Subject: AC servo motor with holding brake, 130 frame

We make drives and motors for machine-tool builders and want to add an AC servo motor with a holding brake for feed and lifting axes. We would build 6,000 a year on our own pressing, winding, machining and assembly lines. A version without the brake may follow, and most of the tooling should serve both.

The ratings are 15 N m at 1,500 rpm (2.3 kW) and 30 N m peak. Our 220 V three-phase drive gives 9.5 A continuously and 19 A peak. It reads 2,500 lines with A, B, Z and U, V, W at 5 V. With the power off, the brake must hold at least 18 N m; it gets 24 V and at most 1 A. We want to test each brake before it goes into a motor.

The motor must fit existing machines: a 130 mm square flange, four M8 screws on a 145 mm circle, and a 110 h7 pilot 5 mm high. The shaft is 22 h6, stands 57 mm out from the mounting face and takes a 6 x 6 x 40 key. Belts and couplings load it with 900 N radially, 34 mm in front of the mounting face, and push 350 N towards the motor. The bearings should last 10,000 hours at that load and full speed.

Behind the mounting face there is 330 mm. The sockets, unplugged, may rise 130 mm above the shaft axis. One fitter must be able to lift the motor, so keep it under 17 kg. It works in coolant splash at up to 40 °C, to IP65, without a fan. The encoder must be replaceable with the motor still on the machine.

Our works cost should stay under 240 euros, and tooling must pay back within two years.

**Design reasoning**

## What the shaft and brake must stand

Rated output is 15 N m × 157 rad/s = 2,356 W. The hardest mechanical case is the 900 N side load, 47 mm ahead of the front bearing's centre. The bearings stand 226 mm apart, so the front one takes 900 × 273/226 = 1,087 N, about 1,110 N with its share of the rotor. The rear one takes about 200 N.

Bending is greatest at the front bearing: 42.3 N m on 25 mm gives 28 MPa. The circlip groove beside it sees 26 MPa before its notch effect. Even three times that, 78 MPa, with 11 MPa of twist at 30 N m, is modest against C45's fatigue limit of about 250 MPa.

## Where the length goes

| Choice | Taken | Alternative | Why it loses |
|---|---|---|---|
| Active length | 100 mm stack, 18 kPa shear at the rotor | 60 mm stack | Needs 1.67 times the ampere-turns; even with shorter turns, copper heat is about 1.9 times, and there is no fan |
| Brake | Between stator and rear bearing | Behind the rear bearing | The encoder would stand a brake's length from its bearing instead of 10 mm, and copy more shaft run-out |
| Housings | Two sawn lengths of one extrusion | Two die castings | Two dies, and 1° of draft over 156 mm costs 2.7 mm a side |
| End plates | Die-cast, then turned | Milled from plate | Hollows and ribs would be cut 6,000 times a year |

The cost aim settles the last two rows. The brake gets its own 59 mm housing behind a middle plate. Without it, the rear shield fits straight onto the stator housing: both joints have a 121 mm bore and the same four screw positions. Only the shaft and the length of the tie screws must change.

## Fifteen newton metres from 9.5 amperes

Twelve tooth coils face eight poles. Each coil has 32 turns of 1.25 mm wire, with four coils in series per phase. I estimate 1.6 N m/A, so 15 N m takes 9.4 A and the peak 18.8 A. That is almost all the drive gives: the 0.2 N m left must cover the drag of seal, bearings and iron, which has to be worked out, then tested. At 1,500 rpm the winding takes about 160 V of the drive's 220 V, so the voltage allows a few more turns if torque falls short; their room in the slot and their heat must then be checked.

A phase holds about 32 m of wire, or 0.45 ohm cold. Copper loss is 3 × 9.5² × 0.45 = 122 W, and about a third more when hot.

Twelve slots and eight poles cog 24 times a turn, every 15°. Two rows of magnets, offset by 7.5°, oppose each other's cogging. One rotor sheet serves both rows, because the front pack is turned over. The banded rotor is 72 mm across in a 74 mm bore.

## Holding the stator by heat

The pack is 122.2 mm across and its seat 122 H7, so it is 0.16 to 0.20 mm tight. At 180 °C the seat grows by 122 × 23.5e-6 × 160 = 0.46 mm, and the pack drops in. That was meant to save drilling for a pin. The price is a temperature limit: aluminium outgrows steel by 0.16 mm at about 135 °C, where the loosest pack loses its grip. On a lifting axis, a pack that turns could tear its leads and let the load drop until the brake closes. A pin through the housing must therefore lock it after all; its size and its seal against coolant have to be worked out.

## One fixed bearing, one floating

A 6205 locates the shaft; the parts list must still call for sealed bearings at both ends. A retainer clamps its outer ring, and a circlip carries the inward push. With P = 0.56 × 1,110 + 1.75 × 350 = 1,230 N and a 14 kN rating, life is 1,470 million turns, or about 16,000 h.

If the motor warms by 60 K, the housing outgrows the shaft by 226 × 11.5e-6 × 60 = 0.16 mm. The rear 6204 therefore floats in its seat against a wave washer.

## A brake that closes on the bench

Six springs press an armature, a splined friction disc and a pressure plate together. Each spring gives about 29 N/mm × 5.8 mm = 170 N. Holding torque is 6 × 170 × 2 faces × 0.28 × 0.038 m = 21.7 N m.

Three spacers, 12.2 mm long, stand on the pole face. They leave 0.2 mm beyond the 6 mm armature and 6 mm disc, and close the brake as a unit for testing. Three more screws reach through notches in both plates and fix it to the middle plate.

The coil should pull about 1,450 N, against 1,060 N of springs when released. It draws 19.5/24 = 0.81 A. Hot, it draws about a quarter less; its pull then has yet to be worked out, and may call for a coil nearer 1 A.

## Setting the encoder to the magnets

A flat on the shaft's stub clocks the encoder disc. Arc slots in its spring plate turn the body 12° each way, 48° electrical, to take up the remaining error. The plate gives sideways with run-out but resists rotation.

## Materials and processes

| Pieces | Material | Process and what it asks |
|---|---|---|
| Flange, middle plate, shield, cover, riser, socket block | A380 | Die casting: draft, even walls, stock only on working faces |
| Housings | 6063-T6 | Extrusion: constant outline, then bored and tapped |
| Stator and rotor sheets | M400-50A, 0.5 mm | Progressive dies that interlock the packs |
| End insulators, slot wedges | PBT-GF30 V0 | Injection moulding |
| Slot liners | PET | Die-cut, folded hot |
| Shaft | C45 | Turned, milled, seats ground |
| Rotor end rings | 6061-T6 | Turned from tube |
| Brake body; armature, pressure plate | S235 | Turned; blanked and ground |
| Friction disc; brake hub | Phenolic; sintered steel | Pressed and faced; sintered |
| Retainer; spring plate | S355; stainless 301 | Stamped |
| Spacers; brake springs | 11SMnPb30; spring steel | Turned; coiled |
| Cover and riser gaskets; labels | NBR; PET | Die-cut |
| Shaft protector; encoder board | LDPE; FR4 | Injection moulded; etched and populated |

Bearings, seals, magnets, wire, the potted brake coil, encoder core, sockets and screws are bought. Casting, extrusion, moulding, sintering, spring coiling and circuit boards need outside works.

## Coolant out, leads through

A lip seal closes the shaft. Each of the four body joints has a 1.5 mm O-ring in a 1.2 mm deep groove, about 20 % squeeze. Flat gaskets close the cover, riser and sockets. Outside screws whose holes lead inside get bonded seals. The riser's own screws sit inside it and need none.

Phase leads rise through a sleeved hole into the riser, with slack to lift the socket. Earth has its own screw in the stator housing. The riser stands on four metal feet through its gasket, so its earth path does not press on rubber.

## Building and servicing it

1. Press the rear end ring and both packs on the shaft, glue the magnets, press on the front end ring, then band and balance.
2. Fit retainer, front bearing, circlip, flange and seal.
3. Wind the stator, shrink it in, pin it and add the middle plate.
4. Lower this housing over the rotor on guides. Near the end, the plate's 30.5 mm bore catches the 30 mm shaft neck and keeps the rotor off the teeth.
5. Add brake, brake housing, rear bearing and shield.
6. Fit and phase the encoder, then close the cover and fit the sockets.

To change an encoder, remove the cover, one plug, the centre screw and two plate screws. The motor stays on the machine, but the new encoder must be phased with the brake released. On a lifting axis that would let the load fall, so the service manual must have the load propped and the shaft freed from its belt or coupling first, which lengthens the job.

## Check against the brief

The model below still lacks the stator's pin, the notice label's hot-surface sign and the call for sealed bearings. Its release waits for all three, and for the manual's rules on encoder changes and on the guard.

| Target | Verdict |
|---|---|
| 15 and 30 N m at 1,500 rpm, within 9.5 and 19 A | To be tested; about 1 % current margin, before drag |
| 40 °C, no fan | To be tested; I expect about 95 °C at the frame, and encoder parts are rated 105 °C. Such a frame burns at a touch, so the notice label must carry the hot-surface sign, and the manual must ask for an airy guard where hands can reach |
| 900 N and 350 N for 10,000 h | Met for bearing fatigue, 16,000 h; grease life to be tested |
| Brake 18 N m | To be tested; 21.7 N m calculated, fails below 0.23 friction |
| Brake 24 V, 1 A | Current met, 0.81 A; release with a hot coil not yet shown |
| Brake tested beforehand | Met; its spacers close it as a unit |
| Encoder signals | To be confirmed; the core gives 2,500 lines with U, V, W at 5 V, but its Z pulse and the board's line drivers are still to be specified |
| Flange and shaft sizes | Met as drawn: 130 mm square, four 9 mm holes on 145 mm, pilot 110 x 5 mm, shaft 22 x 57 mm, key 6 x 6 x 40; the h7 and h6 fits are to be gauged on the first parts |
| 330 mm behind the face | Met, 294.8 mm |
| 130 mm above the axis | Met, 116.3 mm with dust cap |
| 17 kg | To be weighed; about 15 kg estimated |
| IP65 | To be tested, with plugs fitted; NBR stands about 100 °C, so the shaft seal's lip temperature must be worked out, and FKM taken if it is higher |
| Encoder change on the machine | To be tested; the cover must come back 34.5 mm to clear the board's plug, and the 330 mm leaves 35.2 mm |
| Tooling for a brakeless version | Met, except the shaft |
| 240 euros, two-year payback | Not costed; parts and tooling must be priced before tools are ordered. The shared extrusion, cast plates and interlocked sheets serve both aims |

The weak spots are the stator's grip above 135 °C, the encoder's small temperature margin, and the lack of a winding temperature sensor: overload protection rests with the drive. Whether it can judge the winding's heat from current alone must be tested on the drive; if not, the winding needs a sensor. The brake is for holding, not for repeated stops.

design.py (build123d, millimetres) builds the pieces and their assembly, and ends with product, the parts list, where each made piece names the folder of its shop programs. Its other words: bodies: what moves as one, the first standing still; joins: how the copies of a body hold; joints: a tree, each at 0 in the pose drawn; after: joints that move first; holds_by: the pair that keeps a setting, or hand, or load; loose: taken away before the rest moves; stops: copies that meet at the end of a range; springs: their two ends; cables: drawn only; order: each copy with the way it comes from, and how far; show: about six seconds of the product at work; stands: false if it is held, hung or bolted down; mounted: what a wall, door or bench holds; carries: the load of its use; yearly: how many are made in a year; spec: the ratings, loads, sizes and flows of such a product; drives: what moves each axis. Part 1 of 3:

FILE: design.py
"""AC servo motor with holding brake: 130 mm frame, 2.3 kW, 15 N m, 1500 rpm, 220 V."""

from math import cos, radians, sin, sqrt, tan

from build123d import *


# Round pieces are built about Z, which points rearward, with Y up. A station is a distance behind the mounting face.

# ---------------------------------------------------------------- shop
STOCK = 0.6  # on cast faces that are machined
DRAFT = 1  # outside
CORE_DRAFT = 2.5  # inside
ROOT_R = 0.6  # inside corners of castings
LEAD_IN = 0.5
EDGE_BREAK = 0.3  # on machined edges that a hand meets
PITCH = {2: 0.4, 3: 0.5, 4: 0.7, 5: 0.8, 6: 1.0}
CLEARANCE = {2: 2.2, 3: 3.4, 4: 4.5, 5: 5.5}
GASKET_T, GASKET_GAP = 1, 0.8  # free and squeezed

# ---------------------------------------------------------------- body
FRAME = 130
BLOCK_W = 83  # each arm of the cross
BARREL_D = 129
EDGE_R = 1
GROOVE_W = 4.5
SIDE_GROOVES = [(12.5, 2), (19.5, 3.5), (26.5, 3.5)]  # off centre, deep
TOP_GROOVES = [(26.5, 3.5)]  # underside the same
FLANGE_T, STATOR_HOUSING_L, PLATE_T, BRAKE_HOUSING_L = 14, 156, 11, 59
MIDDLE_AT = FLANGE_T + STATOR_HOUSING_L
BRAKE_AT = MIDDLE_AT + PLATE_T
SHIELD_AT = BRAKE_AT + BRAKE_HOUSING_L
REAR_AT = SHIELD_AT + PLATE_T
TIE_X, TIE_Y = 35.5, 58.5
TIES = [(TIE_X, TIE_Y), (-TIE_Y, TIE_X), (-TIE_X, -TIE_Y), (TIE_Y, -TIE_X)]
TIE_THREAD = 12
RAW_BORE, STATOR_SEAT_D, BODY_BORE = 120, 122, 121
SPIGOT_L, SPIGOT_PLAY = 6, 0.04
CORD, GLAND_FROM, GLAND_W, GLAND_DEPTH = 1.5, 1.8, 2.2, 1.2  # O-ring and its groove
RIM_BORE, RIM_WALL, WEB_T, RIB_T, BOSS_D = 112, 2.8, 4, 3.5, 9  # inside the end plates

CORNER_D, CORNER_R = 162, 15
PILOT_D, PILOT_H = 110, 5
MOUNT_PCD, MOUNT_D = 145, 9
NOTCH_W, NOTCH_DEPTH = 11.5, 7.5
RING_D, RING_DEPTH = 86, 0.5  # vee groove in the pilot's face
POCKET_ID, POCKET_OD, POCKET_FLOOR, SPOKE_W, POCKET_R = 47, 72, 2.5, 6, 2.5
RETAINER_PCD, RECESS_D, RECESS_FLOOR = 73, 10, 0.5
SEAL_D, SEAL_OD, SEAL_W, SEAL_AT = 25, 40, 7, -4.5
SEAL_BACK_D, RELIEF_D = 36, 45
FRONT_BEARING, FRONT_BEARING_AT = (25, 52, 15), 5.5  # 6205
FRONT_HUB_D = 61
CORNER_CORES = [(39.5, 50, 3, 8), (45, 45, 3, 8), (45, 60, 4, 6), (60, 45, 4, 6)]  # x, y, across, deep: in the back, clear of the nuts
RETAINER_AT = FRONT_BEARING_AT + FRONT_BEARING[2]
FRONT_HUB_END = RETAINER_AT - 0.3  # the retainer bears on the outer ring alone; its screws take 1.2 N m
RETAINER_OD, RETAINER_T = 86, 4

# ---------------------------------------------------------------- stator
SLOTS, SHEET_T, SHEETS = 12, 0.5, 200
STACK_AT, STACK_L = 38, SHEETS * SHEET_T
STACK_END = STACK_AT + STACK_L
LOCK_D, LOCK_H, LOCK_TIGHT = 1.6, 0.25, 0.02  # half-sheared interlocks, by which the dies press stator and rotor sheets into packs
STATOR_OD, STATOR_BORE = STATOR_SEAT_D + 0.2, 74  # shrunk in with the housing at 180 C; at the top of H7 it holds 300 N m at 110 C and grips to 135 C
TOOTH_W, TOOTH_FROM, TOOTH_TO, SLOT_MOUTH, TIP_T, TIP_R, SLOT_R = 10.5, 39.5, 55.5, 3, 1.2, 0.5, 1
STATOR_LOCK_PCD, PEG_PCD, PEG_D = 118.4, 111, 3  # the die's pilot holes take the end insulators' pegs
PEG_TIP_D, PEG_L = 2.5, 2.5  # 0.37 of room at the root, for 0.27 of scatter between moulded and punched pitch
CLOCK_W, CLOCK_FLOOR = 4, 59.5  # the notch that clocks the pack in the winder and in the shrinking fixture
LINER_T, LINER_MOUTH = 0.25, 3.2
WEDGE_AT, WEDGE_W, WEDGE_T, WEDGE_BEVEL, WEDGE_OVER, FIN_T, FIN_TO = 39.2, 7, 1, (1.7, 0.6), 4, 1.3, 54.6
INSULATOR_OD, INSULATOR_T, INSULATOR_MOUTH, GUARD_H, GUARD_T, GUARD_AT, OUTER_GUARD_H = 116, 3, 4.6, 10, 1.6, 40.2, 5
# 32 turns of 1.25 wire in four layers: 1.6 N m/A warm, 160 V between lines at 1500 rpm; neighbours leave a lane of 2.9 for the winder's 2.4 needle
COIL_FROM, COIL_TO, COIL_GAP = 40.5, 53.2, 1.5

# ---------------------------------------------------------------- rotor
SHAFT_D, SHAFT_L, SHAFT_SHOULDER_AT = 22, 57, -6  # 22 h6 shaft end
KEY, KEY_SEAT, KEY_AT = (6, 6, 40), 3.5, -34  # DIN 6885 A; wide, high, long
KEY_ANGLE, KEY_TIGHT = 185, 0.03  # keyways P9
END_THREAD, CENTRE_OVER = 20, 1  # M6, in a 60 degree centre
ABUTMENT_D, CORE_SEAT_D, COLLAR_D, COLLAR_L, NECK_D = 31, 34, 38, 6, 30
POLES, STAGGER, CORE_AF, VENT_PCD, VENT_D, ROTOR_LOCK_PCD = 8, 7.5, 57, 46, 5, 41
CORE_SEAT_AT, CORE_TIGHT, END_RING_TIGHT = 25.5, 0.04, 0.08  # press fits
TONGUE_W, TONGUE_AT, NIB_W, NIB_D = 4, 15.7, 2, 64
MAGNET_W, MAGNET_T, MAGNET_L, BAND_T = 21, 7, 49, 0.5  # shorter than their pack, so the end rings bear on iron alone
MAGNET_OD = CORE_AF + 2 * MAGNET_T
END_RING_OD, END_RING_T, END_HUB_D, END_HUB_L = 70, 3, 42, 8
END_RELIEF_D, END_RELIEF = 45, 0.5  # room for the last sheet's interlocks
COLLAR_AT = STACK_END + END_HUB_L
CLIP_T, CLIP_GROOVE_D, CLIP_GROOVE_W = 1.2, 23.9, 1.3  # DIN 471, 25 mm shaft
REAR_BEARING, REAR_BEARING_AT = (20, 47, 14), 232  # 6204
WAVE_GAP, REAR_HUB_D, REAR_NECK_D = 2, 55, 14
PROTECTOR_AT, PROTECTOR_L, PROTECTOR_WALL, PROTECTOR_COLLAR_D, PROTECTOR_DRAFT = -66, 52, 1.4, 34, 0.5
PROTECTOR_TIGHT = 0.4

BRAKE_OD, BRAKE_BORE, BRAKE_BODY_L = RIM_BORE - 0.06, 44, 26
WINDOW_ID, WINDOW_OD, WINDOW_DEPTH = 64, 86, 20
BRAKE_PCD, SPRING_START, SPACER_START, BRAKE_SCREW_START, HEAD_NOTCH_W = 99, 15, 45, 105, 10
SPRING_OD, SPRING_WIRE, SPRING_COILS, SPRING_FREE, SPRING_POCKET_D, SPRING_POCKET = 7.5, 1.5, 8, 24, 8, 18
AIR_GAP, ARMATURE_T, DISC_T, PRESSURE_T, PLATE_BORE = 0.2, 6, 6, 4, 56
SPACER_D, SPACER_PLAY, SPACER_THREAD = 8, 0.2, 11
SPACER_L = AIR_GAP + ARMATURE_T + DISC_T  # it stands on the pole face; three ground or faced lengths give the gap within 0.06
DISC_OD, LINING_ID, DISC_RELIEF, DISC_LEAD_IN = 88, 64, 0.5, 1
SPLINES, SPLINE_OD, SPLINE_ROOT, SPLINE_TIP, SPLINE_FLANK = 16, 42, 37, 2.4, 25
SPLINE_PLAY = 0.1  # on each flank, at the disc's narrow end: under 0.7 degrees of backlash
HUB_BORE, HUB_AT, HUB_L, HUB_KEY, HUB_KEY_SEAT = 25, 205, 22, (8, 7, 18), 4
HUB_CLIP_AT = HUB_AT + HUB_L + 0.3
BRAKE_LEAD_D, BRAKE_LEAD_AT, BRAKE_SLEEVE = 5, 203.5, (4, 4.9, 13)
POLE_AT = BRAKE_AT + BRAKE_BODY_L
ARMATURE_AT = POLE_AT + AIR_GAP
DISC_AT = ARMATURE_AT + ARMATURE_T
PRESSURE_AT = DISC_AT + DISC_T

# ---------------------------------------------------------------- encoder
PAD_ID, PAD_OD, PAD_H = 78, 94, 4
FLEX_T, FLEX_PCD, FLEX_BORE, ENCODER_PCD = 0.3, 86, 20, 30
FLEX_OD, FLEX_W, FLEX_HUB_D, STRUT_W, STRUT_L, SLIT_W, STEM_W = 76, 62, 38, 1.2, 36, 1.8, 6
EAR_W, EAR_TRIM = 8, 12  # degrees each way, for phasing: 48 electrical
FLEX_AT = REAR_AT + PAD_H
ENCODER_AT = FLEX_AT + FLEX_T
ENCODER_D, ENCODER_L, POST_H, POST_PCD = 48, 21, 3, 39
STUB_D, STUB_AT, STUB_L, STUB_THREAD = 9, 256, 16, 10
STUB_FLAT, STUB_FLAT_L = 3.7, 10  # off the axis, in line with the rotor's keyway: it clocks the encoder's disc to the magnets
BOARD_D, BOARD_HOLE, BOARD_T = 46, 10, 1.6
BOARD_AT = ENCODER_AT + ENCODER_L + POST_H
OUTLET_Y, OUTLET_WAYS, INLET_Y, INLET_WAYS, PLUG_PITCH = 16, 15, -17, 8, 1  # the board's two Molex Pico-Clasp headers

# ---------------------------------------------------------------- encoder cover
COVER_AT = REAR_AT + GASKET_GAP
FOOT_D, FOOT_H, FLAT_Y, COVER_THREAD = 126, 12, 58, 9  # the foot clears the tie screws' heads by 1.2, of which float and casting take 0.7
CUP_D, COVER_L, COVER_WALL, COVER_PCD, SOCKET_PAD_T = 90, 43, 3, 108, 5

# ---------------------------------------------------------------- sockets: circular flange sockets, shell sizes 28 and 16
POWER_AT, BRAKE_SOCKET_AT, SIGNAL_AT = 147, 210, 274
RISER_W, RISER_H, RISER_WALL, RISER_R, RISER_DRAFT = 40, 27.5, 2.5, 2, 0.7
RISER_SCREW_PITCH, SOCKET_THREAD = (25, 14), 8
RISER_FOOT_D, PASSAGE_W = 6, 9.6  # four feet stand on bare metal through the gasket; the opening in the floor
LEAD_HOLE_D, LEAD_HOLE_OFF, EARTH_OFF = 8, -2.5, 11  # behind the riser's centre
LEAD_SLEEVE, SLEEVE_Y = (7, 8.3, 9), 60  # bore, outside, length
BRAKE_PORT_D, BRAKE_PORT_OFF, BRAKE_HOLE_D, SIGNAL_HOLE_D = 16, -1.5, 14, 26  # the port lies over the brake's leads
SOCKET_W, SOCKET_T, SOCKET_HOLES, SHELL_D, SHELL_H, SOCKET_BACK_D = 39, 2.5, 31, 32, 20, 25
SMALL_W, SMALL_T, SMALL_HOLES, SMALL_SHELL_D, SMALL_SHELL_H, SMALL_BACK_D = 25, 2, 18, 17, 12, 12
SHELL_WALL, BACK_WALL = 1.5, 0.8
INSERT_FROM, INSERT_SEAT, INSERT_TO, INSERT_TIGHT, CONTACT_FROM = -6, 1.5, 4, 0.02, -10
POWER_PCD, POWER_PIN_D, SIGNAL_PIN_D, BRAKE_PIN_D = 13, 3, 1.5, 2
BLOCK_SIDE, BLOCK_H, BLOCK_R = 26, 7.5, 3.5
CAP_D, CAP_LID_D, CAP_LID_T, CAP_SKIRT, CAP_TAB, CAP_TURN = 35, 39, 1.8, 15, 27, 8
CAP_PANEL_D, CAP_PANEL_H, CAP_BLEND, TETHER_W = 28, 0.4, 3, 7
WASHER_T, BONDED_T = 0.5, 1
TOOTHED = {3: (3.2, 6, 0.4), 4: (4.3, 8, 0.5), 5: (5.3, 10, 0.6)}  # DIN 6797 A: bore, outside, thickness
RISER_Y = FRAME / 2 + GASKET_GAP
POWER_Y = RISER_Y + RISER_H + GASKET_GAP
SMALL_Y = RISER_Y + BLOCK_H + GASKET_GAP
SIGNAL_Y = FLAT_Y + GASKET_GAP

# ---------------------------------------------------------------- labels
LABEL_T = 0.2
RATING, RATING_AT = (40, 41), 57.5
NOTICE, NOTICE_AT, NOTICE_Y = (60, 26), 88.5, 3
DOT_D, DOT_X, DOT_H = 12, 4, 10


def polar(r, angle):
    return r * cos(radians(angle)), r * sin(radians(angle))


def circle_of(d, count, start=0):
    return [polar(d / 2, start + 360 * k / count) for k in range(count)]


def corners(w, h):
    return [(w / 2, h / 2), (-w / 2, h / 2), (-w / 2, -h / 2), (w / 2, -h / 2)]


def turned(points, angle):
    c, s = polar(1, angle)
    return [(x * c - y * s, x * s + y * c, *rest) for x, y, *rest in points]


def lean(height, angle=CORE_DRAFT):
    return height * tan(radians(angle))


MOUNTS = circle_of(MOUNT_PCD, 4, 45)
RETAINER_SCREWS = circle_of(RETAINER_PCD, 3)
PEGS = circle_of(PEG_PCD, 3)
STATOR_LOCKS = circle_of(STATOR_LOCK_PCD, 6)
ROTOR_LOCKS = circle_of(ROTOR_LOCK_PCD, 4, STAGGER / 2 + 180 / POLES)
SPACERS = circle_of(BRAKE_PCD, 3, SPACER_START)
SPRINGS = circle_of(BRAKE_PCD, 6, SPRING_START)
BRAKE_SCREWS = circle_of(BRAKE_PCD, 3, BRAKE_SCREW_START)
COVER_SCREWS = circle_of(COVER_PCD, 4, 45)
FLEX_SCREWS = circle_of(FLEX_PCD, 2)
ENCODER_SCREWS = circle_of(ENCODER_PCD, 2, 90)
POSTS = circle_of(POST_PCD, 4, 45)
RISER_SCREWS = corners(*RISER_SCREW_PITCH)
SOCKET_SCREWS = corners(SOCKET_HOLES, SOCKET_HOLES)
SMALL_SCREWS = corners(SMALL_HOLES, SMALL_HOLES)
POWER_PINS = circle_of(POWER_PCD, 4, 45)
BRAKE_PINS = circle_of(7, 3, 270)
SIGNAL_PINS = circle_of(19, 10, 0) + circle_of(9, 5, 90)


# ================================================================ sketches and features that pieces share
def outline(points, plane=Plane.XY):
    """A closed outline through (x, y) or (x, y, corner radius)."""
    with BuildSketch(plane) as sketch:
        area = sum(a[0] * b[1] - b[0] * a[1] for a, b in zip(points, points[1:] + points[:1]))
        Polygon(*[p[:2] for p in (points if area > 0 else points[::-1])], align=None)
        for x, y, radius in (p for p in points if len(p) == 3):
            fillet(sketch.vertices().sort_by_distance((x, y, 0))[0], radius)
    return sketch.sketch


def section(points):
    """The half section (r, z) of a round piece."""
    return outline(points, Plane.XZ)


def tube(bore, outside, z0, z1):
    return section([(bore / 2, z0), (outside / 2, z0), (outside / 2, z1), (bore / 2, z1)])


def tapped(d, depth):
    """A blind tapped hole below z = 0, with its tap drill three pitches deeper."""
    core, deep = (d - PITCH[d]) / 2, depth + 3 * PITCH[d]
    with BuildPart() as hole:
        revolve(section([(0, 0), (d / 2, 0), (d / 2, -depth), (core, -depth), (core, -deep), (0, -deep - lean(core, 20))]), Axis.Z)
    return hole.part


def deburred_hole(d, length):
    """A through hole above z = 0, with both mouths broken."""
    r = d / 2
    with BuildPart() as hole:
        revolve(section([(0, 0), (r + EDGE_BREAK, 0), (r, EDGE_BREAK), (r, length - EDGE_BREAK), (r + EDGE_BREAK, length), (0, length)]), Axis.Z)
    return hole.part


def boss(d, z0, z1, draft=1.5):
    """A cast boss or core pin, d across at its free end z1."""
    with BuildPart() as part:
        revolve(section([(0, z0), (d / 2 + lean(abs(z1 - z0), draft), z0), (d / 2, z1), (0, z1)]), Axis.Z)
    return part.part


def rib(r0, r1, z0, z1):
    """A cast rib along X, with its free edge at z1."""
    root = RIB_T / 2 + lean(abs(z1 - z0), 1.5)
    with BuildPart() as part:
        extrude(outline([(-root, z0), (root, z0), (RIB_T / 2, z1), (-RIB_T / 2, z1)], Plane.YZ.offset(r0)), r1 - r0, dir=(1, 0, 0))
    return part.part


def inside_corners(part):
    """The sharp edges along which two faces of a piece form a hollow."""
    normals = {}
    for face in part.faces():
        for edge in face.edges():
            normals.setdefault(edge, []).append(face.normal_at(edge @ 0.5))
    return ShapeList(edge for edge, sides in normals.items() if sides[0].cross(sides[-1]).dot(edge % 0.5) < -0.4)


def face_rim(part, plane):
    """The outer edges of the machined face that lies in a plane."""
    return part.faces().filter_by(plane).filter_by(lambda face: plane.contains(face.center(), 0.001)).sort_by(SortBy.AREA)[-1].outer_wire().edges()


def spigot(bore, face, way):
    """The turned line of a spigot, from its tip to the joint face; way is the side it stands on."""
    r, tip = (bore - SPIGOT_PLAY) / 2, face + way * SPIGOT_L
    near, far, root = face + way * GLAND_FROM, face + way * (GLAND_FROM + GLAND_W), bore / 2 - GLAND_DEPTH
    return [(r - LEAD_IN, tip), (r, tip - way * LEAD_IN), (r, far), (root, far), (root, near), (r, near), (r, face)]


def spigot_cut(bore, face, way):
    """The stock that is turned off a spigot and its joint face."""
    tip = face + way * SPIGOT_L
    return section([(RIM_BORE / 2 - 1, tip + way), (RIM_BORE / 2 - 1, tip), *spigot(bore, face, way), (FRAME, face), (FRAME, tip + way)])


def cast_spigot(bore, face, way, inside):
    tip, root, r = face + way * (SPIGOT_L + STOCK), face + way * STOCK, bore / 2 + STOCK
    return section([(inside - 1, root), (r + lean(SPIGOT_L, DRAFT), root), (r, tip), (inside - 1, tip)])


def body_outline(grooved=False):
    """The cross round a barrel that housings and plates share."""
    with BuildSketch() as sketch:
        Rectangle(FRAME, BLOCK_W)
        Rectangle(BLOCK_W, FRAME)
        Circle(BARREL_D / 2)
        fillet(sketch.vertices(), EDGE_R)
        if grooved:
            for turn, grooves in ((0, SIDE_GROOVES), (90, TOP_GROOVES), (180, SIDE_GROOVES), (270, TOP_GROOVES)):
                for off, deep in grooves:
                    with Locations(*turned([(FRAME / 2, off), (FRAME / 2, -off)], turn)):
                        RectangleRounded(2 * deep, GROOVE_W, 0.5, rotation=turn, mode=Mode.SUBTRACT)
    return sketch.sketch


def lug_pocket(z0, z1, reach):
    """Cores out a corner of the cross, where the housing covers it; open at z0."""
    with BuildPart() as part:
        for z in (z0, z1):
            less = lean(abs(z - z0))
            with BuildSketch(Plane.XY.offset(z)) as pocket:
                Rectangle(FRAME / 2 - 3.6 - less, reach - less, align=Align.MIN)
                Circle(STATOR_SEAT_D / 2 + 1 + less, mode=Mode.SUBTRACT)
                fillet(pocket.vertices(), 1.2 - less)
        loft(ruled=True)
    return part.part


def lug_pockets(z0, z1, reach=BLOCK_W / 2 - 2.5, beside_screw=BLOCK_W / 2 - 2.5):
    pair = lug_pocket(z0, z1, reach), lug_pocket(z0, z1, beside_screw).mirror(Plane.XZ)
    return [pocket.rotate(Axis.Z, 90 * k) for pocket in pair for k in range(4)]


def lobe(w, r0, r1, z0, z1):
    """A cast boss drawn out along X into a wall, w wide at its free end z1."""
    with BuildPart() as part:
        for z, wide in ((z0, w + 2 * lean(abs(z1 - z0), 1.5)), (z1, w)):
            with BuildSketch(Plane.XY.offset(z)):
                with Locations(((r0 + r1) / 2, 0)):
                    SlotCenterToCenter(r1 - r0, wide)
        loft(ruled=True)
    return part.part


def top_of(y, z):
    """A plane that looks up at height y, with its origin at z."""
    return Plane(origin=(0, y, z), x_dir=(-1, 0, 0), z_dir=(0, 1, 0))


def keyway(w, length, floor, z):
    """A round-ended keyway on the +X side of the shaft."""
    with BuildPart() as part:
        with BuildSketch(Plane(origin=(floor, 0, z), x_dir=(0, 0, 1), z_dir=(1, 0, 0))):
            SlotOverall(length, w)
        extrude(amount=10)
    return part.part


def lamination(sketch, locks):
    """A sheet whose interlocks stand on top and press into the pits of the next."""
    standing = (Align.CENTER, Align.CENTER, Align.MIN)
    with BuildPart() as part:
        extrude(sketch, SHEET_T)
        with Locations(*locks):
            Cylinder((LOCK_D - LOCK_TIGHT) / 2, LOCK_H, align=standing, mode=Mode.SUBTRACT)
            with Locations((0, 0, SHEET_T)):
                Cylinder(LOCK_D / 2, LOCK_H, align=standing)
    return part.part


def riser_passage(w):
    """The opening over lead hole and earth screw."""
    with BuildSketch() as passage:
        with Locations((0, (LEAD_HOLE_OFF + EARTH_OFF) / 2)):
            SlotCenterToCenter(EARTH_OFF - LEAD_HOLE_OFF, w, rotation=90)
    return passage.sketch


# ================================================================ body
FLANGE_PARTING = FLANGE_T + STOCK
FLANGE_SHUT = SEAL_AT + SEAL_W + 1
SEAL_BORE = [(SEAL_OD / 2 + LEAD_IN, -PILOT_H), (SEAL_OD / 2, LEAD_IN - PILOT_H), (SEAL_OD / 2, SEAL_AT + SEAL_W), (SEAL_BACK_D / 2, SEAL_AT + SEAL_W)]
FRONT_SEAT = [(FRONT_BEARING[1] / 2 + LEAD_IN, FRONT_HUB_END), (FRONT_BEARING[1] / 2, FRONT_HUB_END - LEAD_IN), (FRONT_BEARING[1] / 2, FRONT_BEARING_AT),
              (RELIEF_D / 2, FRONT_BEARING_AT), (RELIEF_D / 2, FRONT_BEARING_AT - 1), (SEAL_BACK_D / 2, FRONT_BEARING_AT - 1)]
PILOT = [(PILOT_D / 2 - LEAD_IN, -PILOT_H), (PILOT_D / 2, LEAD_IN - PILOT_H), (PILOT_D / 2, 0)]


def flange_outline():
    with BuildSketch() as plate:
        Rectangle(FRAME, FRAME)
        Circle(CORNER_D / 2, mode=Mode.INTERSECT)
        fillet(plate.vertices(), CORNER_R)
    return plate.sketch


def flange_notches():
    with BuildSketch() as notches:
        with PolarLocations(0, 4), Locations((TIE_X, TIE_Y + NOTCH_W / 2)):
            SlotCenterToCenter(NOTCH_W, NOTCH_W, rotation=90)
    return notches.sketch


def pocket_outline(less=0):
    """A pocket between two spokes, pared back round the screw in the first."""
    with BuildSketch() as pocket:
        Circle(POCKET_OD / 2 - less)
        Circle(POCKET_ID / 2 + less, mode=Mode.SUBTRACT)
        split(bisect_by=Plane.XZ.offset(-SPOKE_W / 2 - less), keep=Keep.BOTTOM)
        split(bisect_by=Plane(origin=(*polar(SPOKE_W / 2 + less, -30), 0), z_dir=(*polar(1, -30), 0)))
        with Locations(RETAINER_SCREWS[0]):
            Circle(RECESS_D / 2 + 1.2 + less, mode=Mode.SUBTRACT)
        fillet(pocket.vertices(), POCKET_R - less)
    return pocket.sketch


def front_pocket(front):
    with BuildPart() as part:
        for z in (front, POCKET_FLOOR):
            with BuildSketch(Plane.XY.offset(z)):
                add(pocket_outline(lean(z + PILOT_H)))
        loft(ruled=True)
        fillet(part.faces().sort_by(Axis.Z)[-1].edges(), 1)
    return part.part


def cast_front_flange():
    front, hub_end, hub_r, rim_r = -PILOT_H - STOCK, FRONT_HUB_END + STOCK, FRONT_HUB_D / 2, STATOR_SEAT_D / 2 - RIM_WALL
    seal_r, back_r, seat_r, floor = SEAL_OD / 2 - STOCK, SEAL_BACK_D / 2 - STOCK, FRONT_BEARING[1] / 2 - STOCK, POCKET_FLOOR + WEB_T
    with BuildPart() as part:
        extrude(Pos(Z=FLANGE_PARTING) * flange_outline(), -FLANGE_T - 2 * STOCK, taper=DRAFT)
        add(boss(PILOT_D + 2 * STOCK, -STOCK, front))
        revolve(cast_spigot(STATOR_SEAT_D, FLANGE_T, 1, rim_r), Axis.Z)
        add(boss(FRONT_HUB_D + 2, FLANGE_T, hub_end))
        # the hollow back
        revolve(section([(hub_r, hub_end + 1), (hub_r + lean(15), floor, 1.5), (POCKET_OD / 2 + 3, floor, 2), (POCKET_OD / 2 + 4, 0.5, 1.5),
                         (PILOT_D / 2 - 2.5, 0.5, 2), (rim_r - 0.3, 4.5, 2), (rim_r + 0.2, hub_end + 1)]), Axis.Z, mode=Mode.SUBTRACT)
        with PolarLocations(0, 6):
            add(rib(hub_r - 1, rim_r + 1, 0, FLANGE_T - 2))
        with Locations(*RETAINER_SCREWS):
            add(boss(RECESS_D + 5, 0, RECESS_FLOOR + 3))
        with PolarLocations(0, 3):
            add(lobe(BOSS_D, hub_r, RETAINER_PCD / 2, 0, hub_end))
        add(lug_pockets(FLANGE_PARTING, FLANGE_T / 2, BLOCK_W / 2 - 0.3, TIE_X - NOTCH_W / 2 - 1.5), mode=Mode.SUBTRACT)
        for x, y, d, deep in CORNER_CORES:
            with PolarLocations(0, 4), Locations((x, y)):
                add(boss(d, FLANGE_PARTING, FLANGE_PARTING - deep, CORE_DRAFT), mode=Mode.SUBTRACT)
        # cored centre
        revolve(section([(0, front), (seal_r + 0.2, front), (seal_r - 0.2, SEAL_AT + SEAL_W - STOCK), (back_r, SEAL_AT + SEAL_W - STOCK), (back_r - 0.1, FLANGE_SHUT),
                         (back_r, FRONT_BEARING_AT + STOCK), (seat_r - 0.3, FRONT_BEARING_AT + STOCK), (seat_r + 0.3, hub_end), (0, hub_end)]), Axis.Z, mode=Mode.SUBTRACT)
        # six pockets between the spokes, and the recesses of the retainer screws
        pocket = front_pocket(front)
        with PolarLocations(0, 3):
            add([pocket, pocket.mirror(Plane.XZ)], mode=Mode.SUBTRACT)
        with Locations(*RETAINER_SCREWS):
            add(boss(RECESS_D - 0.2, front, RECESS_FLOOR), mode=Mode.SUBTRACT)
            add(boss(CLEARANCE[4] - 1.2, RECESS_FLOOR, RECESS_FLOOR + 10), mode=Mode.SUBTRACT)
        # notches for the flange screws, cores for the mounting holes
        extrude(Pos(Z=-STOCK) * flange_notches(), NOTCH_DEPTH + STOCK, taper=CORE_DRAFT, mode=Mode.SUBTRACT)
        with Locations(*MOUNTS):
            add(boss(MOUNT_D - 1.1, -STOCK, FLANGE_PARTING, DRAFT), mode=Mode.SUBTRACT)
        with Locations(*TIES):
            add(boss(CLEARANCE[5] - 1, NOTCH_DEPTH, FLANGE_PARTING), mode=Mode.SUBTRACT)
        fillet(inside_corners(part.part).filter_by(lambda edge: edge.length < 3 * STATOR_SEAT_D), ROOT_R)  # all but the spigot's, which is turned
    return part.part


def make_front_flange():
    with BuildPart() as part:
        add(cast_front_flange())
        revolve(spigot_cut(STATOR_SEAT_D, FLANGE_T, 1), Axis.Z, mode=Mode.SUBTRACT)
        # pilot, mounting face, seal bore, bearing seat and hub face
        revolve(section([(0, -PILOT_H - 1), (FRAME, -PILOT_H - 1), (FRAME, 0), *PILOT[::-1], *SEAL_BORE, *FRONT_SEAT[::-1],
                         (RIM_BORE / 2 - 5, FRONT_HUB_END), (RIM_BORE / 2 - 5, FRONT_HUB_END + 1), (0, FRONT_HUB_END + 1)]), Axis.Z, mode=Mode.SUBTRACT)
        revolve(section([(RING_D / 2 - RING_DEPTH, -PILOT_H), (RING_D / 2 + RING_DEPTH, -PILOT_H), (RING_D / 2, RING_DEPTH - PILOT_H)]), Axis.Z, mode=Mode.SUBTRACT)
        # both rims of the plate, and the mouths of the pockets and recesses
        spokes = part.faces().filter_by(Plane.XY).group_by(Axis.Z)[0].sort_by(SortBy.AREA)[0]
        mouths = spokes.inner_wires().sort_by(SortBy.LENGTH)[:-1].edges()
        chamfer(face_rim(part, Plane.XY) + face_rim(part, Plane.XY.offset(FLANGE_T)) + mouths, EDGE_BREAK)
        with Locations(*MOUNTS):
            add(deburred_hole(MOUNT_D, FLANGE_T), mode=Mode.SUBTRACT)
        with Locations(*TIES):
            Hole(CLEARANCE[5] / 2)
        with Locations(*RETAINER_SCREWS):
            Hole(CLEARANCE[4] / 2)
    return part.part


STATOR_BORE_LINE = [(STATOR_SEAT_D / 2 + 0.6, 0), (STATOR_SEAT_D / 2, 1.2), (STATOR_SEAT_D / 2, STACK_END - FLANGE_T), (BODY_BORE / 2, STACK_END - FLANGE_T)]
BRAKE_BORE_LINE = [(BODY_BORE / 2 + 0.6, 0), (BODY_BORE / 2, 1.2)]


def bore_end(length):
    return [(BODY_BORE / 2, length - 1.2), (BODY_BORE / 2 + 0.6, length)]


def make_stator_housing():
    with BuildPart() as part:
        extrude(body_outline(grooved=True), STATOR_HOUSING_L)
        revolve(section([(0, 0), *STATOR_BORE_LINE, *bore_end(STATOR_HOUSING_L), (0, STATOR_HOUSING_L)]), Axis.Z, mode=Mode.SUBTRACT)
        with Locations(*TIES):
            add(tapped(5, TIE_THREAD), rotation=(180, 0, 0), mode=Mode.SUBTRACT)
            with Locations((0, 0, STATOR_HOUSING_L)):
                add(tapped(5, TIE_THREAD), mode=Mode.SUBTRACT)
        # lead hole, the riser's screws and the earth screw
        with BuildSketch(top_of(FRAME / 2, POWER_AT - FLANGE_T)):
            with Locations((0, LEAD_HOLE_OFF)):
                Circle(LEAD_HOLE_D / 2)
            with Locations(*RISER_SCREWS):
                Circle(3 / 2)
            with Locations((0, EARTH_OFF)):
                Circle(4 / 2)
        extrude(amount=-10, mode=Mode.SUBTRACT)
    return part.part


def make_brake_housing():
    with BuildPart() as part:
        extrude(body_outline(grooved=True), BRAKE_HOUSING_L)
        revolve(section([(0, 0), *BRAKE_BORE_LINE, *bore_end(BRAKE_HOUSING_L), (0, BRAKE_HOUSING_L)]), Axis.Z, mode=Mode.SUBTRACT)
        with Locations(*TIES):
            Hole(CLEARANCE[5] / 2)
        with BuildSketch(top_of(FRAME / 2, BRAKE_SOCKET_AT - BRAKE_AT)):
            with Locations((0, BRAKE_PORT_OFF)):
                Circle(BRAKE_PORT_D / 2)
            with Locations(*SMALL_SCREWS):
                Circle(3 / 2)
        extrude(amount=-10, mode=Mode.SUBTRACT)
    return part.part


PLATE_PARTING = PLATE_T + STOCK
HOLLOW_R = BODY_BORE / 2 - RIM_WALL
MIDDLE_BORE, MIDDLE_LEAD_IN = NECK_D + 0.5, 1.5  # until the rear shield is on, the shaft's neck rests here and the rotor keeps off the teeth
MIDDLE_MOUTH = [(MIDDLE_BORE / 2 + MIDDLE_LEAD_IN, -STOCK), (MIDDLE_BORE / 2, MIDDLE_LEAD_IN - STOCK)]
BRAKE_SEAT = [(RIM_BORE / 2 + LEAD_IN, PLATE_T + SPIGOT_L), (RIM_BORE / 2, PLATE_T + SPIGOT_L - LEAD_IN), (RIM_BORE / 2, PLATE_T),
              (MIDDLE_BORE / 2 + LEAD_IN, PLATE_T), (MIDDLE_BORE / 2, PLATE_T - LEAD_IN)]


def plate_hollow(hub_d):
    """The room between hub and rim in the front of a plate."""
    top, floor = -SPIGOT_L - 5, PLATE_T - WEB_T
    return section([(hub_d / 2, top), (hub_d / 2 + lean(floor - top), floor, 1.5), (HOLLOW_R - 0.3, floor, 1.5), (HOLLOW_R + 0.3, top)])


def cast_middle_plate():
    """All but its rim is."""
    seat_r, hub_d, back = RIM_BORE / 2 - STOCK, MIDDLE_BORE + 7, PLATE_T + SPIGOT_L + STOCK
    with BuildPart() as part:
        extrude(body_outline().moved(Pos(Z=PLATE_PARTING)), -PLATE_T - 2 * STOCK, taper=DRAFT)
        revolve(cast_spigot(BODY_BORE, 0, -1, RIM_BORE / 2), Axis.Z)
        revolve(cast_spigot(BODY_BORE, PLATE_T, 1, seat_r), Axis.Z)
        revolve(plate_hollow(hub_d), Axis.Z, mode=Mode.SUBTRACT)
        add(lug_pockets(-STOCK, PLATE_T - WEB_T), mode=Mode.SUBTRACT)
        revolve(section([(0, back), (seat_r + 0.1, back), (seat_r - 0.2, PLATE_PARTING), (0, PLATE_PARTING)]), Axis.Z, mode=Mode.SUBTRACT)
        with PolarLocations(0, 6, BRAKE_SCREW_START):
            add(rib(hub_d / 2 - 1, HOLLOW_R + 1, PLATE_T - 1, 1))
        with Locations(*BRAKE_SCREWS):
            add(boss(BOSS_D, PLATE_T - 1, 0))
        add(boss(MIDDLE_BORE - 2 * STOCK - 0.3, -STOCK, PLATE_PARTING), mode=Mode.SUBTRACT)
        fillet(inside_corners(part.part), ROOT_R)
    return part.part


def make_middle_plate():
    with BuildPart() as part:
        add(cast_middle_plate())
        revolve(spigot_cut(BODY_BORE, 0, -1), Axis.Z, mode=Mode.SUBTRACT)
        revolve(spigot_cut(BODY_BORE, PLATE_T, 1), Axis.Z, mode=Mode.SUBTRACT)
        revolve(section([(0, PLATE_T + SPIGOT_L), *BRAKE_SEAT, *MIDDLE_MOUTH[::-1], (0, -STOCK)]), Axis.Z, mode=Mode.SUBTRACT)
        with Locations(*TIES):
            Hole(CLEARANCE[5] / 2)
        with Locations(*BRAKE_SCREWS):
            Hole(5 / 2)
    return part.part


REAR_HUB_END = REAR_BEARING_AT - SHIELD_AT - 1
REAR_FLOOR = REAR_BEARING_AT - SHIELD_AT + REAR_BEARING[2] + WAVE_GAP
SHIELD_BORE = REAR_NECK_D + 4
REAR_SEAT_R = REAR_BEARING[1] / 2 + 0.01
REAR_SEAT = [(REAR_SEAT_R + LEAD_IN, REAR_HUB_END), (REAR_SEAT_R, REAR_HUB_END + LEAD_IN), (REAR_SEAT_R, REAR_FLOOR), (SHIELD_BORE / 2, REAR_FLOOR)]
ENCODER_PAD = [(PAD_OD / 2 - LEAD_IN, PLATE_T + PAD_H), (PAD_OD / 2, PLATE_T + PAD_H - LEAD_IN), (PAD_OD / 2, PLATE_T)]


def cast_rear_shield():
    """All but its rim is."""
    hub_end, pad_end, seat_r = REAR_HUB_END - STOCK, PLATE_T + PAD_H + STOCK, REAR_SEAT_R - STOCK
    with BuildPart() as part:
        extrude(body_outline().moved(Pos(Z=PLATE_PARTING)), -PLATE_T - 2 * STOCK, taper=DRAFT)
        revolve(cast_spigot(BODY_BORE, 0, -1, RIM_BORE / 2), Axis.Z)
        add(boss(REAR_HUB_D + 2, 0, hub_end))
        revolve(plate_hollow(REAR_HUB_D), Axis.Z, mode=Mode.SUBTRACT)
        add(lug_pockets(-STOCK, PLATE_T - WEB_T), mode=Mode.SUBTRACT)
        for angle in (45, 90, 135):
            with PolarLocations(0, 2, angle):
                add(rib(REAR_HUB_D / 2 - 1, HOLLOW_R + 1, PLATE_T - 1, -2))
        with PolarLocations(0, 4, 45):
            add(lobe(BOSS_D - 1, COVER_PCD / 2, HOLLOW_R - 1.5, PLATE_T - 1, -4))
        revolve(section([(PAD_ID / 2 - 0.3, PLATE_PARTING), (PAD_OD / 2 + STOCK + 0.1, PLATE_PARTING), (PAD_OD / 2 + STOCK, pad_end), (PAD_ID / 2, pad_end)]), Axis.Z)
        revolve(section([(0, hub_end), (seat_r + 0.3, hub_end), (seat_r - 0.3, REAR_FLOOR - STOCK), (SHIELD_BORE / 2 - STOCK + 0.1, REAR_FLOOR - STOCK),
                         (SHIELD_BORE / 2 - STOCK - 0.1, PLATE_PARTING), (0, PLATE_PARTING)]), Axis.Z, mode=Mode.SUBTRACT)
        with Locations(*COVER_SCREWS):
            add(boss(2.4, PLATE_PARTING, PLATE_T - COVER_THREAD, CORE_DRAFT), mode=Mode.SUBTRACT)
        fillet(inside_corners(part.part), ROOT_R)
    return part.part


def make_rear_shield():
    with BuildPart() as part:
        add(cast_rear_shield())
        revolve(spigot_cut(BODY_BORE, 0, -1), Axis.Z, mode=Mode.SUBTRACT)
        # bearing seat; encoder pad and the face under the cover
        revolve(section([(0, REAR_HUB_END - 1), (REAR_HUB_D / 2 + 2, REAR_HUB_END - 1), (REAR_HUB_D / 2 + 2, REAR_HUB_END), *REAR_SEAT, (SHIELD_BORE / 2, PLATE_T + PAD_H),
                         *ENCODER_PAD, (FRAME, PLATE_T), (FRAME, PLATE_T + PAD_H + 1), (0, PLATE_T + PAD_H + 1)]), Axis.Z, mode=Mode.SUBTRACT)
        chamfer(face_rim(part, Plane.XY.offset(PLATE_T)), EDGE_BREAK)
        with Locations(*TIES):
            Hole(CLEARANCE[5] / 2)
        with Locations(*FLEX_SCREWS):
            Hole(3 / 2)
        with Locations(*[(x, y, PLATE_T) for x, y in COVER_SCREWS]):
            add(tapped(4, COVER_THREAD), mode=Mode.SUBTRACT)
    return part.part


def cast_encoder_cover():
    """A round foot, and behind it a cup with a flat-topped tower for the socket."""
    rim, inner, top = -STOCK, COVER_L - COVER_WALL, FLAT_Y + STOCK
    foot_in, cup_in, tower_in, roof = FOOT_D / 2 - COVER_WALL - 0.5, CUP_D / 2 - COVER_WALL, RISER_W / 2 - 2, FLAT_Y - SOCKET_PAD_T
    with BuildPart() as room:
        revolve(section([(0, rim), (foot_in, rim), (foot_in - lean(FOOT_H), FOOT_H - COVER_WALL, 1.5), (cup_in + 0.3, FOOT_H - COVER_WALL, 4),
                         (cup_in - 0.6, inner, 4), (0, inner)]), Axis.Z)
        with BuildSketch(Plane.XY.offset(rim)):
            with Locations((0, roof / 2 + 1)):
                Rectangle(2 * tower_in + 2, roof + 8)
        extrude(amount=inner - rim, taper=1.3)
        extrude(outline([(roof + 0.5, rim), (FRAME, rim), (FRAME, COVER_L), (roof - 0.5, COVER_L)], Plane.YZ), FRAME / 2, both=True, mode=Mode.SUBTRACT)
        with PolarLocations(0, 4, 45):
            add(lobe(BOSS_D + 1, COVER_PCD / 2, FOOT_D / 2, FOOT_H, rim), mode=Mode.SUBTRACT)
    with BuildPart() as part:
        revolve(section([(0, rim), (FOOT_D / 2, rim), (FOOT_D / 2 - lean(FOOT_H, DRAFT), FOOT_H, 1), (CUP_D / 2 + 0.3, FOOT_H, 2), (CUP_D / 2 - 0.3, COVER_L, 7), (0, COVER_L)]), Axis.Z)
        with BuildSketch(Plane.XY.offset(rim)):
            with Locations((0, top / 2 + 3)):
                Rectangle(RISER_W + 2.5, top)
        extrude(amount=COVER_L - rim, taper=DRAFT)
        extrude(outline([(top + 0.4, rim - 1), (FRAME, rim - 1), (FRAME, COVER_L + 1), (top - 0.3, COVER_L + 1)], Plane.YZ), FRAME / 2, both=True, mode=Mode.SUBTRACT)
        add(room.part, mode=Mode.SUBTRACT)
        with Locations(*COVER_SCREWS):
            add(boss(CLEARANCE[4] - 1, FOOT_H, rim), mode=Mode.SUBTRACT)
        fillet(inside_corners(part.part).filter_by(lambda edge: abs(edge.center().X) > RISER_W / 2 and edge.center().Y < roof - 1), ROOT_R)
    return part.part


def tower_edge(cover):
    """The three sides of the socket's flat, ending short of the foot so that the cutter clears it."""
    return Wire(face_rim(cover, top_of(FLAT_Y, 0)).sort_by(Axis.Z)[-3:]).trim(0.01, 0.99)


def make_encoder_cover():
    with BuildPart() as part:
        add(cast_encoder_cover())
        split(bisect_by=Plane.XY, keep=Keep.TOP)
        split(bisect_by=top_of(FLAT_Y, 0), keep=Keep.BOTTOM)
        chamfer(face_rim(part, Plane.XY), EDGE_BREAK)
        edge = tower_edge(part)
        with BuildSketch(Plane(origin=edge @ 0, x_dir=(0, 1, 0), z_dir=edge % 0)):
            RegularPolygon(EDGE_BREAK, 4)
        sweep(path=edge, transition=Transition.RIGHT, mode=Mode.SUBTRACT)
        with Locations(*COVER_SCREWS):
            Hole(CLEARANCE[4] / 2)
        with BuildSketch(top_of(FLAT_Y, SIGNAL_AT - COVER_AT)):
            Circle(SIGNAL_HOLE_D / 2)
            with Locations(*SOCKET_SCREWS):
                Circle(3 / 2)
        extrude(amount=-SOCKET_PAD_T - 1, mode=Mode.SUBTRACT)
    return part.part


def cast_power_riser():
    top = RISER_H + STOCK
    with BuildPart() as part:
        with BuildSketch(Plane.XY.offset(top)):
            RectangleRounded(RISER_W, RISER_W, RISER_R)
        extrude(amount=-top, taper=RISER_DRAFT)
        # the hollow, with a pillar in each corner, the opening in its floor and the feet
        with BuildSketch(Plane.XY.offset(top)) as room:
            Rectangle(RISER_W - 2 * RISER_WALL, RISER_W - 2 * RISER_WALL)
            with GridLocations(SOCKET_HOLES + 6, SOCKET_HOLES + 6, 2, 2):
                Rectangle(13, 13, mode=Mode.SUBTRACT)
            fillet(room.vertices(), 2)
        extrude(amount=RISER_WALL - top, taper=1.8, mode=Mode.SUBTRACT)
        fillet(part.faces().filter_by(Plane.XY).sort_by(Axis.Z)[1].edges(), 0.8)
        extrude(Pos(Z=RISER_WALL) * riser_passage(PASSAGE_W), -RISER_WALL, taper=1.5, mode=Mode.SUBTRACT)
        with Locations(*RISER_SCREWS):
            add(boss(RISER_FOOT_D, 0, -GASKET_GAP, CORE_DRAFT))
    return part.part


def make_power_riser():
    with BuildPart() as part:
        add(cast_power_riser())
        split(bisect_by=Plane.XY.offset(RISER_H), keep=Keep.BOTTOM)
        with Locations(*RISER_SCREWS):
            Hole(CLEARANCE[3] / 2)
        with Locations(*[(x, y, RISER_H) for x, y in SOCKET_SCREWS]):
            add(tapped(3, SOCKET_THREAD), mode=Mode.SUBTRACT)
    return part.part


def make_socket_block():
    with BuildPart() as part:
        with BuildSketch():
            RectangleRounded(BLOCK_SIDE, BLOCK_SIDE, BLOCK_R)
        extrude(amount=BLOCK_H, taper=1.5)
        with BuildSketch():
            Circle(BRAKE_HOLE_D / 2 + 0.5)
            with Locations(*SMALL_SCREWS):
                Circle(CLEARANCE[3] / 2 + 0.4)
        extrude(amount=BLOCK_H, taper=3, mode=Mode.SUBTRACT)
    return part.part


def make_bearing_retainer():
    with BuildPart() as part:
        with BuildSketch():
            Circle(RETAINER_OD / 2)
            Circle(RELIEF_D / 2, mode=Mode.SUBTRACT)
        extrude(amount=RETAINER_T)
        with Locations(*RETAINER_SCREWS):
            Hole(4 / 2)
    return part.part


# ================================================================ stator
HALF_SLOT = 180 / SLOTS


def flank(r, t=TOOTH_W / 2):
    """A point r along and t beside a tooth, seen from the slot that lies on the X axis."""
    return turned([(r, t)], -HALF_SLOT)[0]


def both_sides(points):
    return points + [(x, -y, *rest) for x, y, *rest in points[::-1]]


SLOT_ROOM = [(STATOR_BORE / 2 + TIP_T, -SLOT_MOUTH / 2), (*flank(TOOTH_FROM), TIP_R), (*flank(TOOTH_TO), SLOT_R)]
SLOT = both_sides([(STATOR_BORE / 2 - 2, -SLOT_MOUTH / 2), (*SLOT_ROOM[0], 0.3), *SLOT_ROOM[1:]])
CLOCK_NOTCH = [(CLOCK_W / 2, CLOCK_FLOOR, 0.3), (CLOCK_W / 2, STATOR_OD / 2 + 0.5), (-CLOCK_W / 2, STATOR_OD / 2 + 0.5), (-CLOCK_W / 2, CLOCK_FLOOR, 0.3)]


def make_stator_lamination():
    with BuildSketch() as sheet:
        Circle(STATOR_OD / 2)
        Circle(STATOR_BORE / 2, mode=Mode.SUBTRACT)
        with PolarLocations(0, SLOTS, HALF_SLOT):
            add(outline(SLOT), mode=Mode.SUBTRACT)
        with Locations(*PEGS):
            Circle(PEG_D / 2, mode=Mode.SUBTRACT)
        add(outline(CLOCK_NOTCH), mode=Mode.SUBTRACT)
    return lamination(sheet.sketch, STATOR_LOCKS)


LINER_L = STACK_L + 2 * INSULATOR_T
WEDGE_L = LINER_L + 2 * WEDGE_OVER


def make_slot_liner():
    """Its lips cover the backs of the tooth tips, which leaves 4 of creepage from coil to iron."""
    with BuildPart() as part:
        with BuildSketch():
            add(outline(both_sides(SLOT_ROOM)))
            offset(amount=-LINER_T, mode=Mode.SUBTRACT)
            Rectangle(2 * TOOTH_FROM, LINER_MOUTH, mode=Mode.SUBTRACT)
        extrude(amount=LINER_L)
    return part.part


def make_slot_wedge():
    """Slid into the needle's lane after winding: its cap shuts the slot's mouth, and its fin, along +Z, parts the two phases."""
    fin_h, (bevel_w, bevel_h) = FIN_TO - WEDGE_AT, WEDGE_BEVEL
    with BuildPart() as part:
        for z, less in ((0, 0), (-bevel_h, bevel_w)):
            with BuildSketch(Plane.XY.offset(z)):
                Rectangle(WEDGE_W - 2 * less, WEDGE_L - 2 * less)
        loft(ruled=True)
        with BuildSketch():
            Rectangle(WEDGE_W, WEDGE_L)
        extrude(amount=WEDGE_T, taper=CORE_DRAFT)
        with BuildSketch(Plane.XY.offset(WEDGE_T)):
            Rectangle(FIN_T, WEDGE_L - 1)
        extrude(amount=fin_h - WEDGE_T, taper=0.5)
        chamfer(part.faces().sort_by(Axis.Z)[-1].edges().filter_by(Axis.X), 2)
        fillet(inside_corners(part.part), 0.3)
    return part.part


def make_end_insulator():
    wall_r = INSULATOR_OD / 2 - 0.5
    with BuildPart() as part:
        with BuildSketch():
            Circle(INSULATOR_OD / 2)
            Circle(STATOR_BORE / 2 + 0.5, mode=Mode.SUBTRACT)
            with PolarLocations(0, SLOTS, HALF_SLOT):
                add(outline(SLOT), mode=Mode.SUBTRACT)
                Rectangle(TOOTH_FROM, INSULATOR_MOUTH, align=(Align.MIN, Align.CENTER), mode=Mode.SUBTRACT)
        extrude(amount=INSULATOR_T)
        # guards that keep the coil ends off the rotor, and a rim that the leads pass over
        with BuildSketch(Plane.XY.offset(INSULATOR_T)):
            with PolarLocations(GUARD_AT - GUARD_T / 2, SLOTS):
                Rectangle(GUARD_T, TOOTH_W - 0.2)
        extrude(amount=GUARD_H - INSULATOR_T, taper=DRAFT)
        revolve(section([(wall_r - GUARD_T, INSULATOR_T), (wall_r, INSULATOR_T), (wall_r - 0.1, OUTER_GUARD_H), (wall_r - GUARD_T + 0.1, OUTER_GUARD_H)]), Axis.Z)
        with Locations(*PEGS):
            add(boss(PEG_TIP_D, 0, -PEG_L))
    return part.part


def coil_build(r):
    """How thick the winding lies on a tooth at radius r."""
    return lean(r, HALF_SLOT) - COIL_GAP - TOOTH_W / 2 - LINER_T

def make_coil():
    w = TOOTH_W + 2 * LINER_T
    with BuildPart() as part:
        for r in (COIL_FROM, COIL_TO):
            with BuildSketch(Plane.YZ.offset(r)):
                RectangleRounded(w + 2 * coil_build(r), LINER_L + 2 * coil_build(r), coil_build(r) + LINER_T)
        loft(ruled=True)
        with BuildSketch(Plane.YZ):
            RectangleRounded(w, LINER_L, LINER_T)
        extrude(amount=FRAME / 2, mode=Mode.SUBTRACT)
    return part.part


# ================================================================ rotor
SHAFT_END = STUB_AT + STUB_L
JOURNAL = 0.01  # k5 bearing seats
# diameter and the station at which it ends
SHAFT_STEPS = [(SHAFT_D, SHAFT_SHOULDER_AT), (FRONT_BEARING[0] + JOURNAL, RETAINER_AT), (ABUTMENT_D, CORE_SEAT_AT), (CORE_SEAT_D, COLLAR_AT),
               (COLLAR_D, COLLAR_AT + COLLAR_L), (NECK_D, HUB_AT), (HUB_BORE - 0.02, REAR_BEARING_AT), (REAR_BEARING[0] + JOURNAL, REAR_BEARING_AT + REAR_BEARING[2] + 1),
               (REAR_NECK_D, STUB_AT), (STUB_D - 0.02, SHAFT_END)]
GROUND_STEPS = (0, 1, 3, 6, 7, 9)
# station, diameter and width
CLIP_GROOVES = [(FRONT_BEARING_AT - CLIP_GROOVE_W, CLIP_GROOVE_D, CLIP_GROOVE_W), (HUB_CLIP_AT, CLIP_GROOVE_D, CLIP_GROOVE_W)]
TONGUE_WAY = (CORE_SEAT_AT - TONGUE_W, STACK_END + TONGUE_W)
TONGUE_FLOOR = TONGUE_AT - 0.1


def shaft_line(grinding_stock=0):
    """The shaft's line (r, z), with each outer edge chamfered."""
    line, z0, sizes = [], -SHAFT_L, [0, *[d for d, _ in SHAFT_STEPS], 0]
    for k, (before, (d, z1), after) in enumerate(zip(sizes, SHAFT_STEPS, sizes[2:])):
        more = grinding_stock if k in GROUND_STEPS else 0
        line += [(d / 2 - LEAD_IN, z0), (d / 2 + more, z0 + LEAD_IN + more)] if d > before else [(d / 2 + more, z0)]
        line += [(d / 2 + more, z1 - LEAD_IN - more), (d / 2 - LEAD_IN, z1)] if d > after else [(d / 2 + more, z1)]
        z0 = z1
    return line


def make_shaft():
    with BuildPart() as part:
        revolve(section([(0, -SHAFT_L), *shaft_line(), (0, SHAFT_END)]), Axis.Z)
        for z, d, w in CLIP_GROOVES:
            revolve(tube(d, COLLAR_D, z, z + w), Axis.Z, mode=Mode.SUBTRACT)
        add(keyway(KEY[0] - KEY_TIGHT, KEY[2], SHAFT_D / 2 - KEY_SEAT, KEY_AT), mode=Mode.SUBTRACT)
        add(keyway(HUB_KEY[0] - KEY_TIGHT, HUB_KEY[2], HUB_BORE / 2 - HUB_KEY_SEAT, HUB_AT + HUB_L / 2), mode=Mode.SUBTRACT)
        add(keyway(TONGUE_W, TONGUE_WAY[1] - TONGUE_WAY[0], TONGUE_FLOOR, sum(TONGUE_WAY) / 2), mode=Mode.SUBTRACT)
        with Locations((STUB_FLAT, 0, SHAFT_END - STUB_FLAT_L)):
            Box(STUB_D, STUB_D, STUB_L, align=(Align.MIN, Align.CENTER, Align.MIN), mode=Mode.SUBTRACT)
        for end, d, depth in ((Pos(Z=-SHAFT_L) * Rot(X=180), 6, END_THREAD), (Pos(Z=SHAFT_END), 4, STUB_THREAD)):
            r = (d + CENTRE_OVER) / 2
            with Locations(end):
                add(tapped(d, depth), mode=Mode.SUBTRACT)
                Cone(0, r, lean(r, 60), align=(Align.CENTER, Align.CENTER, Align.MAX), mode=Mode.SUBTRACT)
    return part.part


def make_rotor_lamination():
    """Its poles stand half the stagger off its tongue, so a pack that is turned over gives the second row."""
    with BuildSketch() as sheet:
        RegularPolygon(CORE_AF / 2, POLES, major_radius=False, rotation=STAGGER / 2 + 180 / POLES)
        with PolarLocations(NIB_D / 2 - 2, POLES, STAGGER / 2 + 180 / POLES):
            RectangleRounded(4, NIB_W, 0.4)
        with PolarLocations(VENT_PCD / 2, POLES, STAGGER / 2):
            Circle(VENT_D / 2, mode=Mode.SUBTRACT)
        Circle((CORE_SEAT_D - CORE_TIGHT) / 2, mode=Mode.SUBTRACT)
        with Locations((TONGUE_AT + 1.5, 0)):
            RectangleRounded(3, TONGUE_W - 0.06, 0.3)
    return lamination(sheet.sketch, ROTOR_LOCKS)


END_RING_BORE = CORE_SEAT_D - END_RING_TIGHT
END_RING_OUTSIDE = [(END_HUB_D / 2 - LEAD_IN, END_HUB_L), (END_HUB_D / 2, END_HUB_L - LEAD_IN), (END_HUB_D / 2, END_RING_T),
                    (END_RING_OD / 2 - LEAD_IN, END_RING_T), (END_RING_OD / 2, END_RING_T - LEAD_IN), (END_RING_OD / 2, 0)]
END_RING_RELIEF = [(END_RELIEF_D / 2 + END_RELIEF, 0), (END_RELIEF_D / 2, END_RELIEF)]


def make_end_ring():
    """The front one is pressed up to the packs, whatever their length."""
    with BuildPart() as part:
        revolve(section([(END_RING_BORE / 2, END_HUB_L), *END_RING_OUTSIDE, *END_RING_RELIEF, (END_RING_BORE / 2, END_RELIEF)]), Axis.Z)
        chamfer([e for e in part.edges().filter_by(GeomType.CIRCLE) if e.radius < CORE_SEAT_D / 2], LEAD_IN)
    return part.part


def make_magnet():
    with BuildPart() as part:
        with BuildSketch():
            Circle(MAGNET_OD / 2)
            with Locations((CORE_AF / 2 + MAGNET_T, 0)):
                Rectangle(2 * MAGNET_T, MAGNET_W, mode=Mode.INTERSECT)
        extrude(amount=MAGNET_L)
    return part.part


def make_rotor_band():
    with BuildPart() as part:
        revolve(tube(MAGNET_OD + 0.04, MAGNET_OD + 2 * BAND_T, 0, STACK_L), Axis.Z)
    return part.part


def make_balancing_putty():
    with BuildPart() as part:
        with BuildSketch():
            SlotOverall(14, 7, rotation=90)
        extrude(amount=2, taper=30)
    return part.part


def make_shaft_protector():
    """Closed at z = 0. Its bore narrows onto the shaft's end, and the ridge over the key lets it spring open."""
    grip = -SHAFT_L + LEAD_IN - PROTECTOR_AT
    r = SHAFT_D / 2 + lean(PROTECTOR_L - grip, PROTECTOR_DRAFT) - PROTECTOR_TIGHT / 2
    ridge, ridge_w = r + KEY[1] - KEY_SEAT + 0.2, KEY[0] + 2 * lean(PROTECTOR_L, PROTECTOR_DRAFT)
    with BuildPart() as part:
        with BuildSketch(Plane.XY.offset(PROTECTOR_L)) as skin:
            Circle(r + PROTECTOR_WALL)
            Rectangle(ridge + PROTECTOR_WALL, ridge_w + 2 * PROTECTOR_WALL, align=(Align.MIN, Align.CENTER))
            fillet(skin.vertices().filter_by(lambda v: v.X > 0), 0.9)
        extrude(amount=-PROTECTOR_L, taper=PROTECTOR_DRAFT)
        fillet(part.faces().sort_by(Axis.Z)[0].edges(), 0.4)
        revolve(tube(0, PROTECTOR_COLLAR_D, PROTECTOR_L - PROTECTOR_WALL, PROTECTOR_L), Axis.Z)
        with BuildSketch(Plane.XY.offset(PROTECTOR_L)):
            Circle(r)
            Rectangle(ridge, ridge_w, align=(Align.MIN, Align.CENTER))
        extrude(amount=PROTECTOR_WALL - PROTECTOR_L, taper=PROTECTOR_DRAFT, mode=Mode.SUBTRACT)
    return part.part
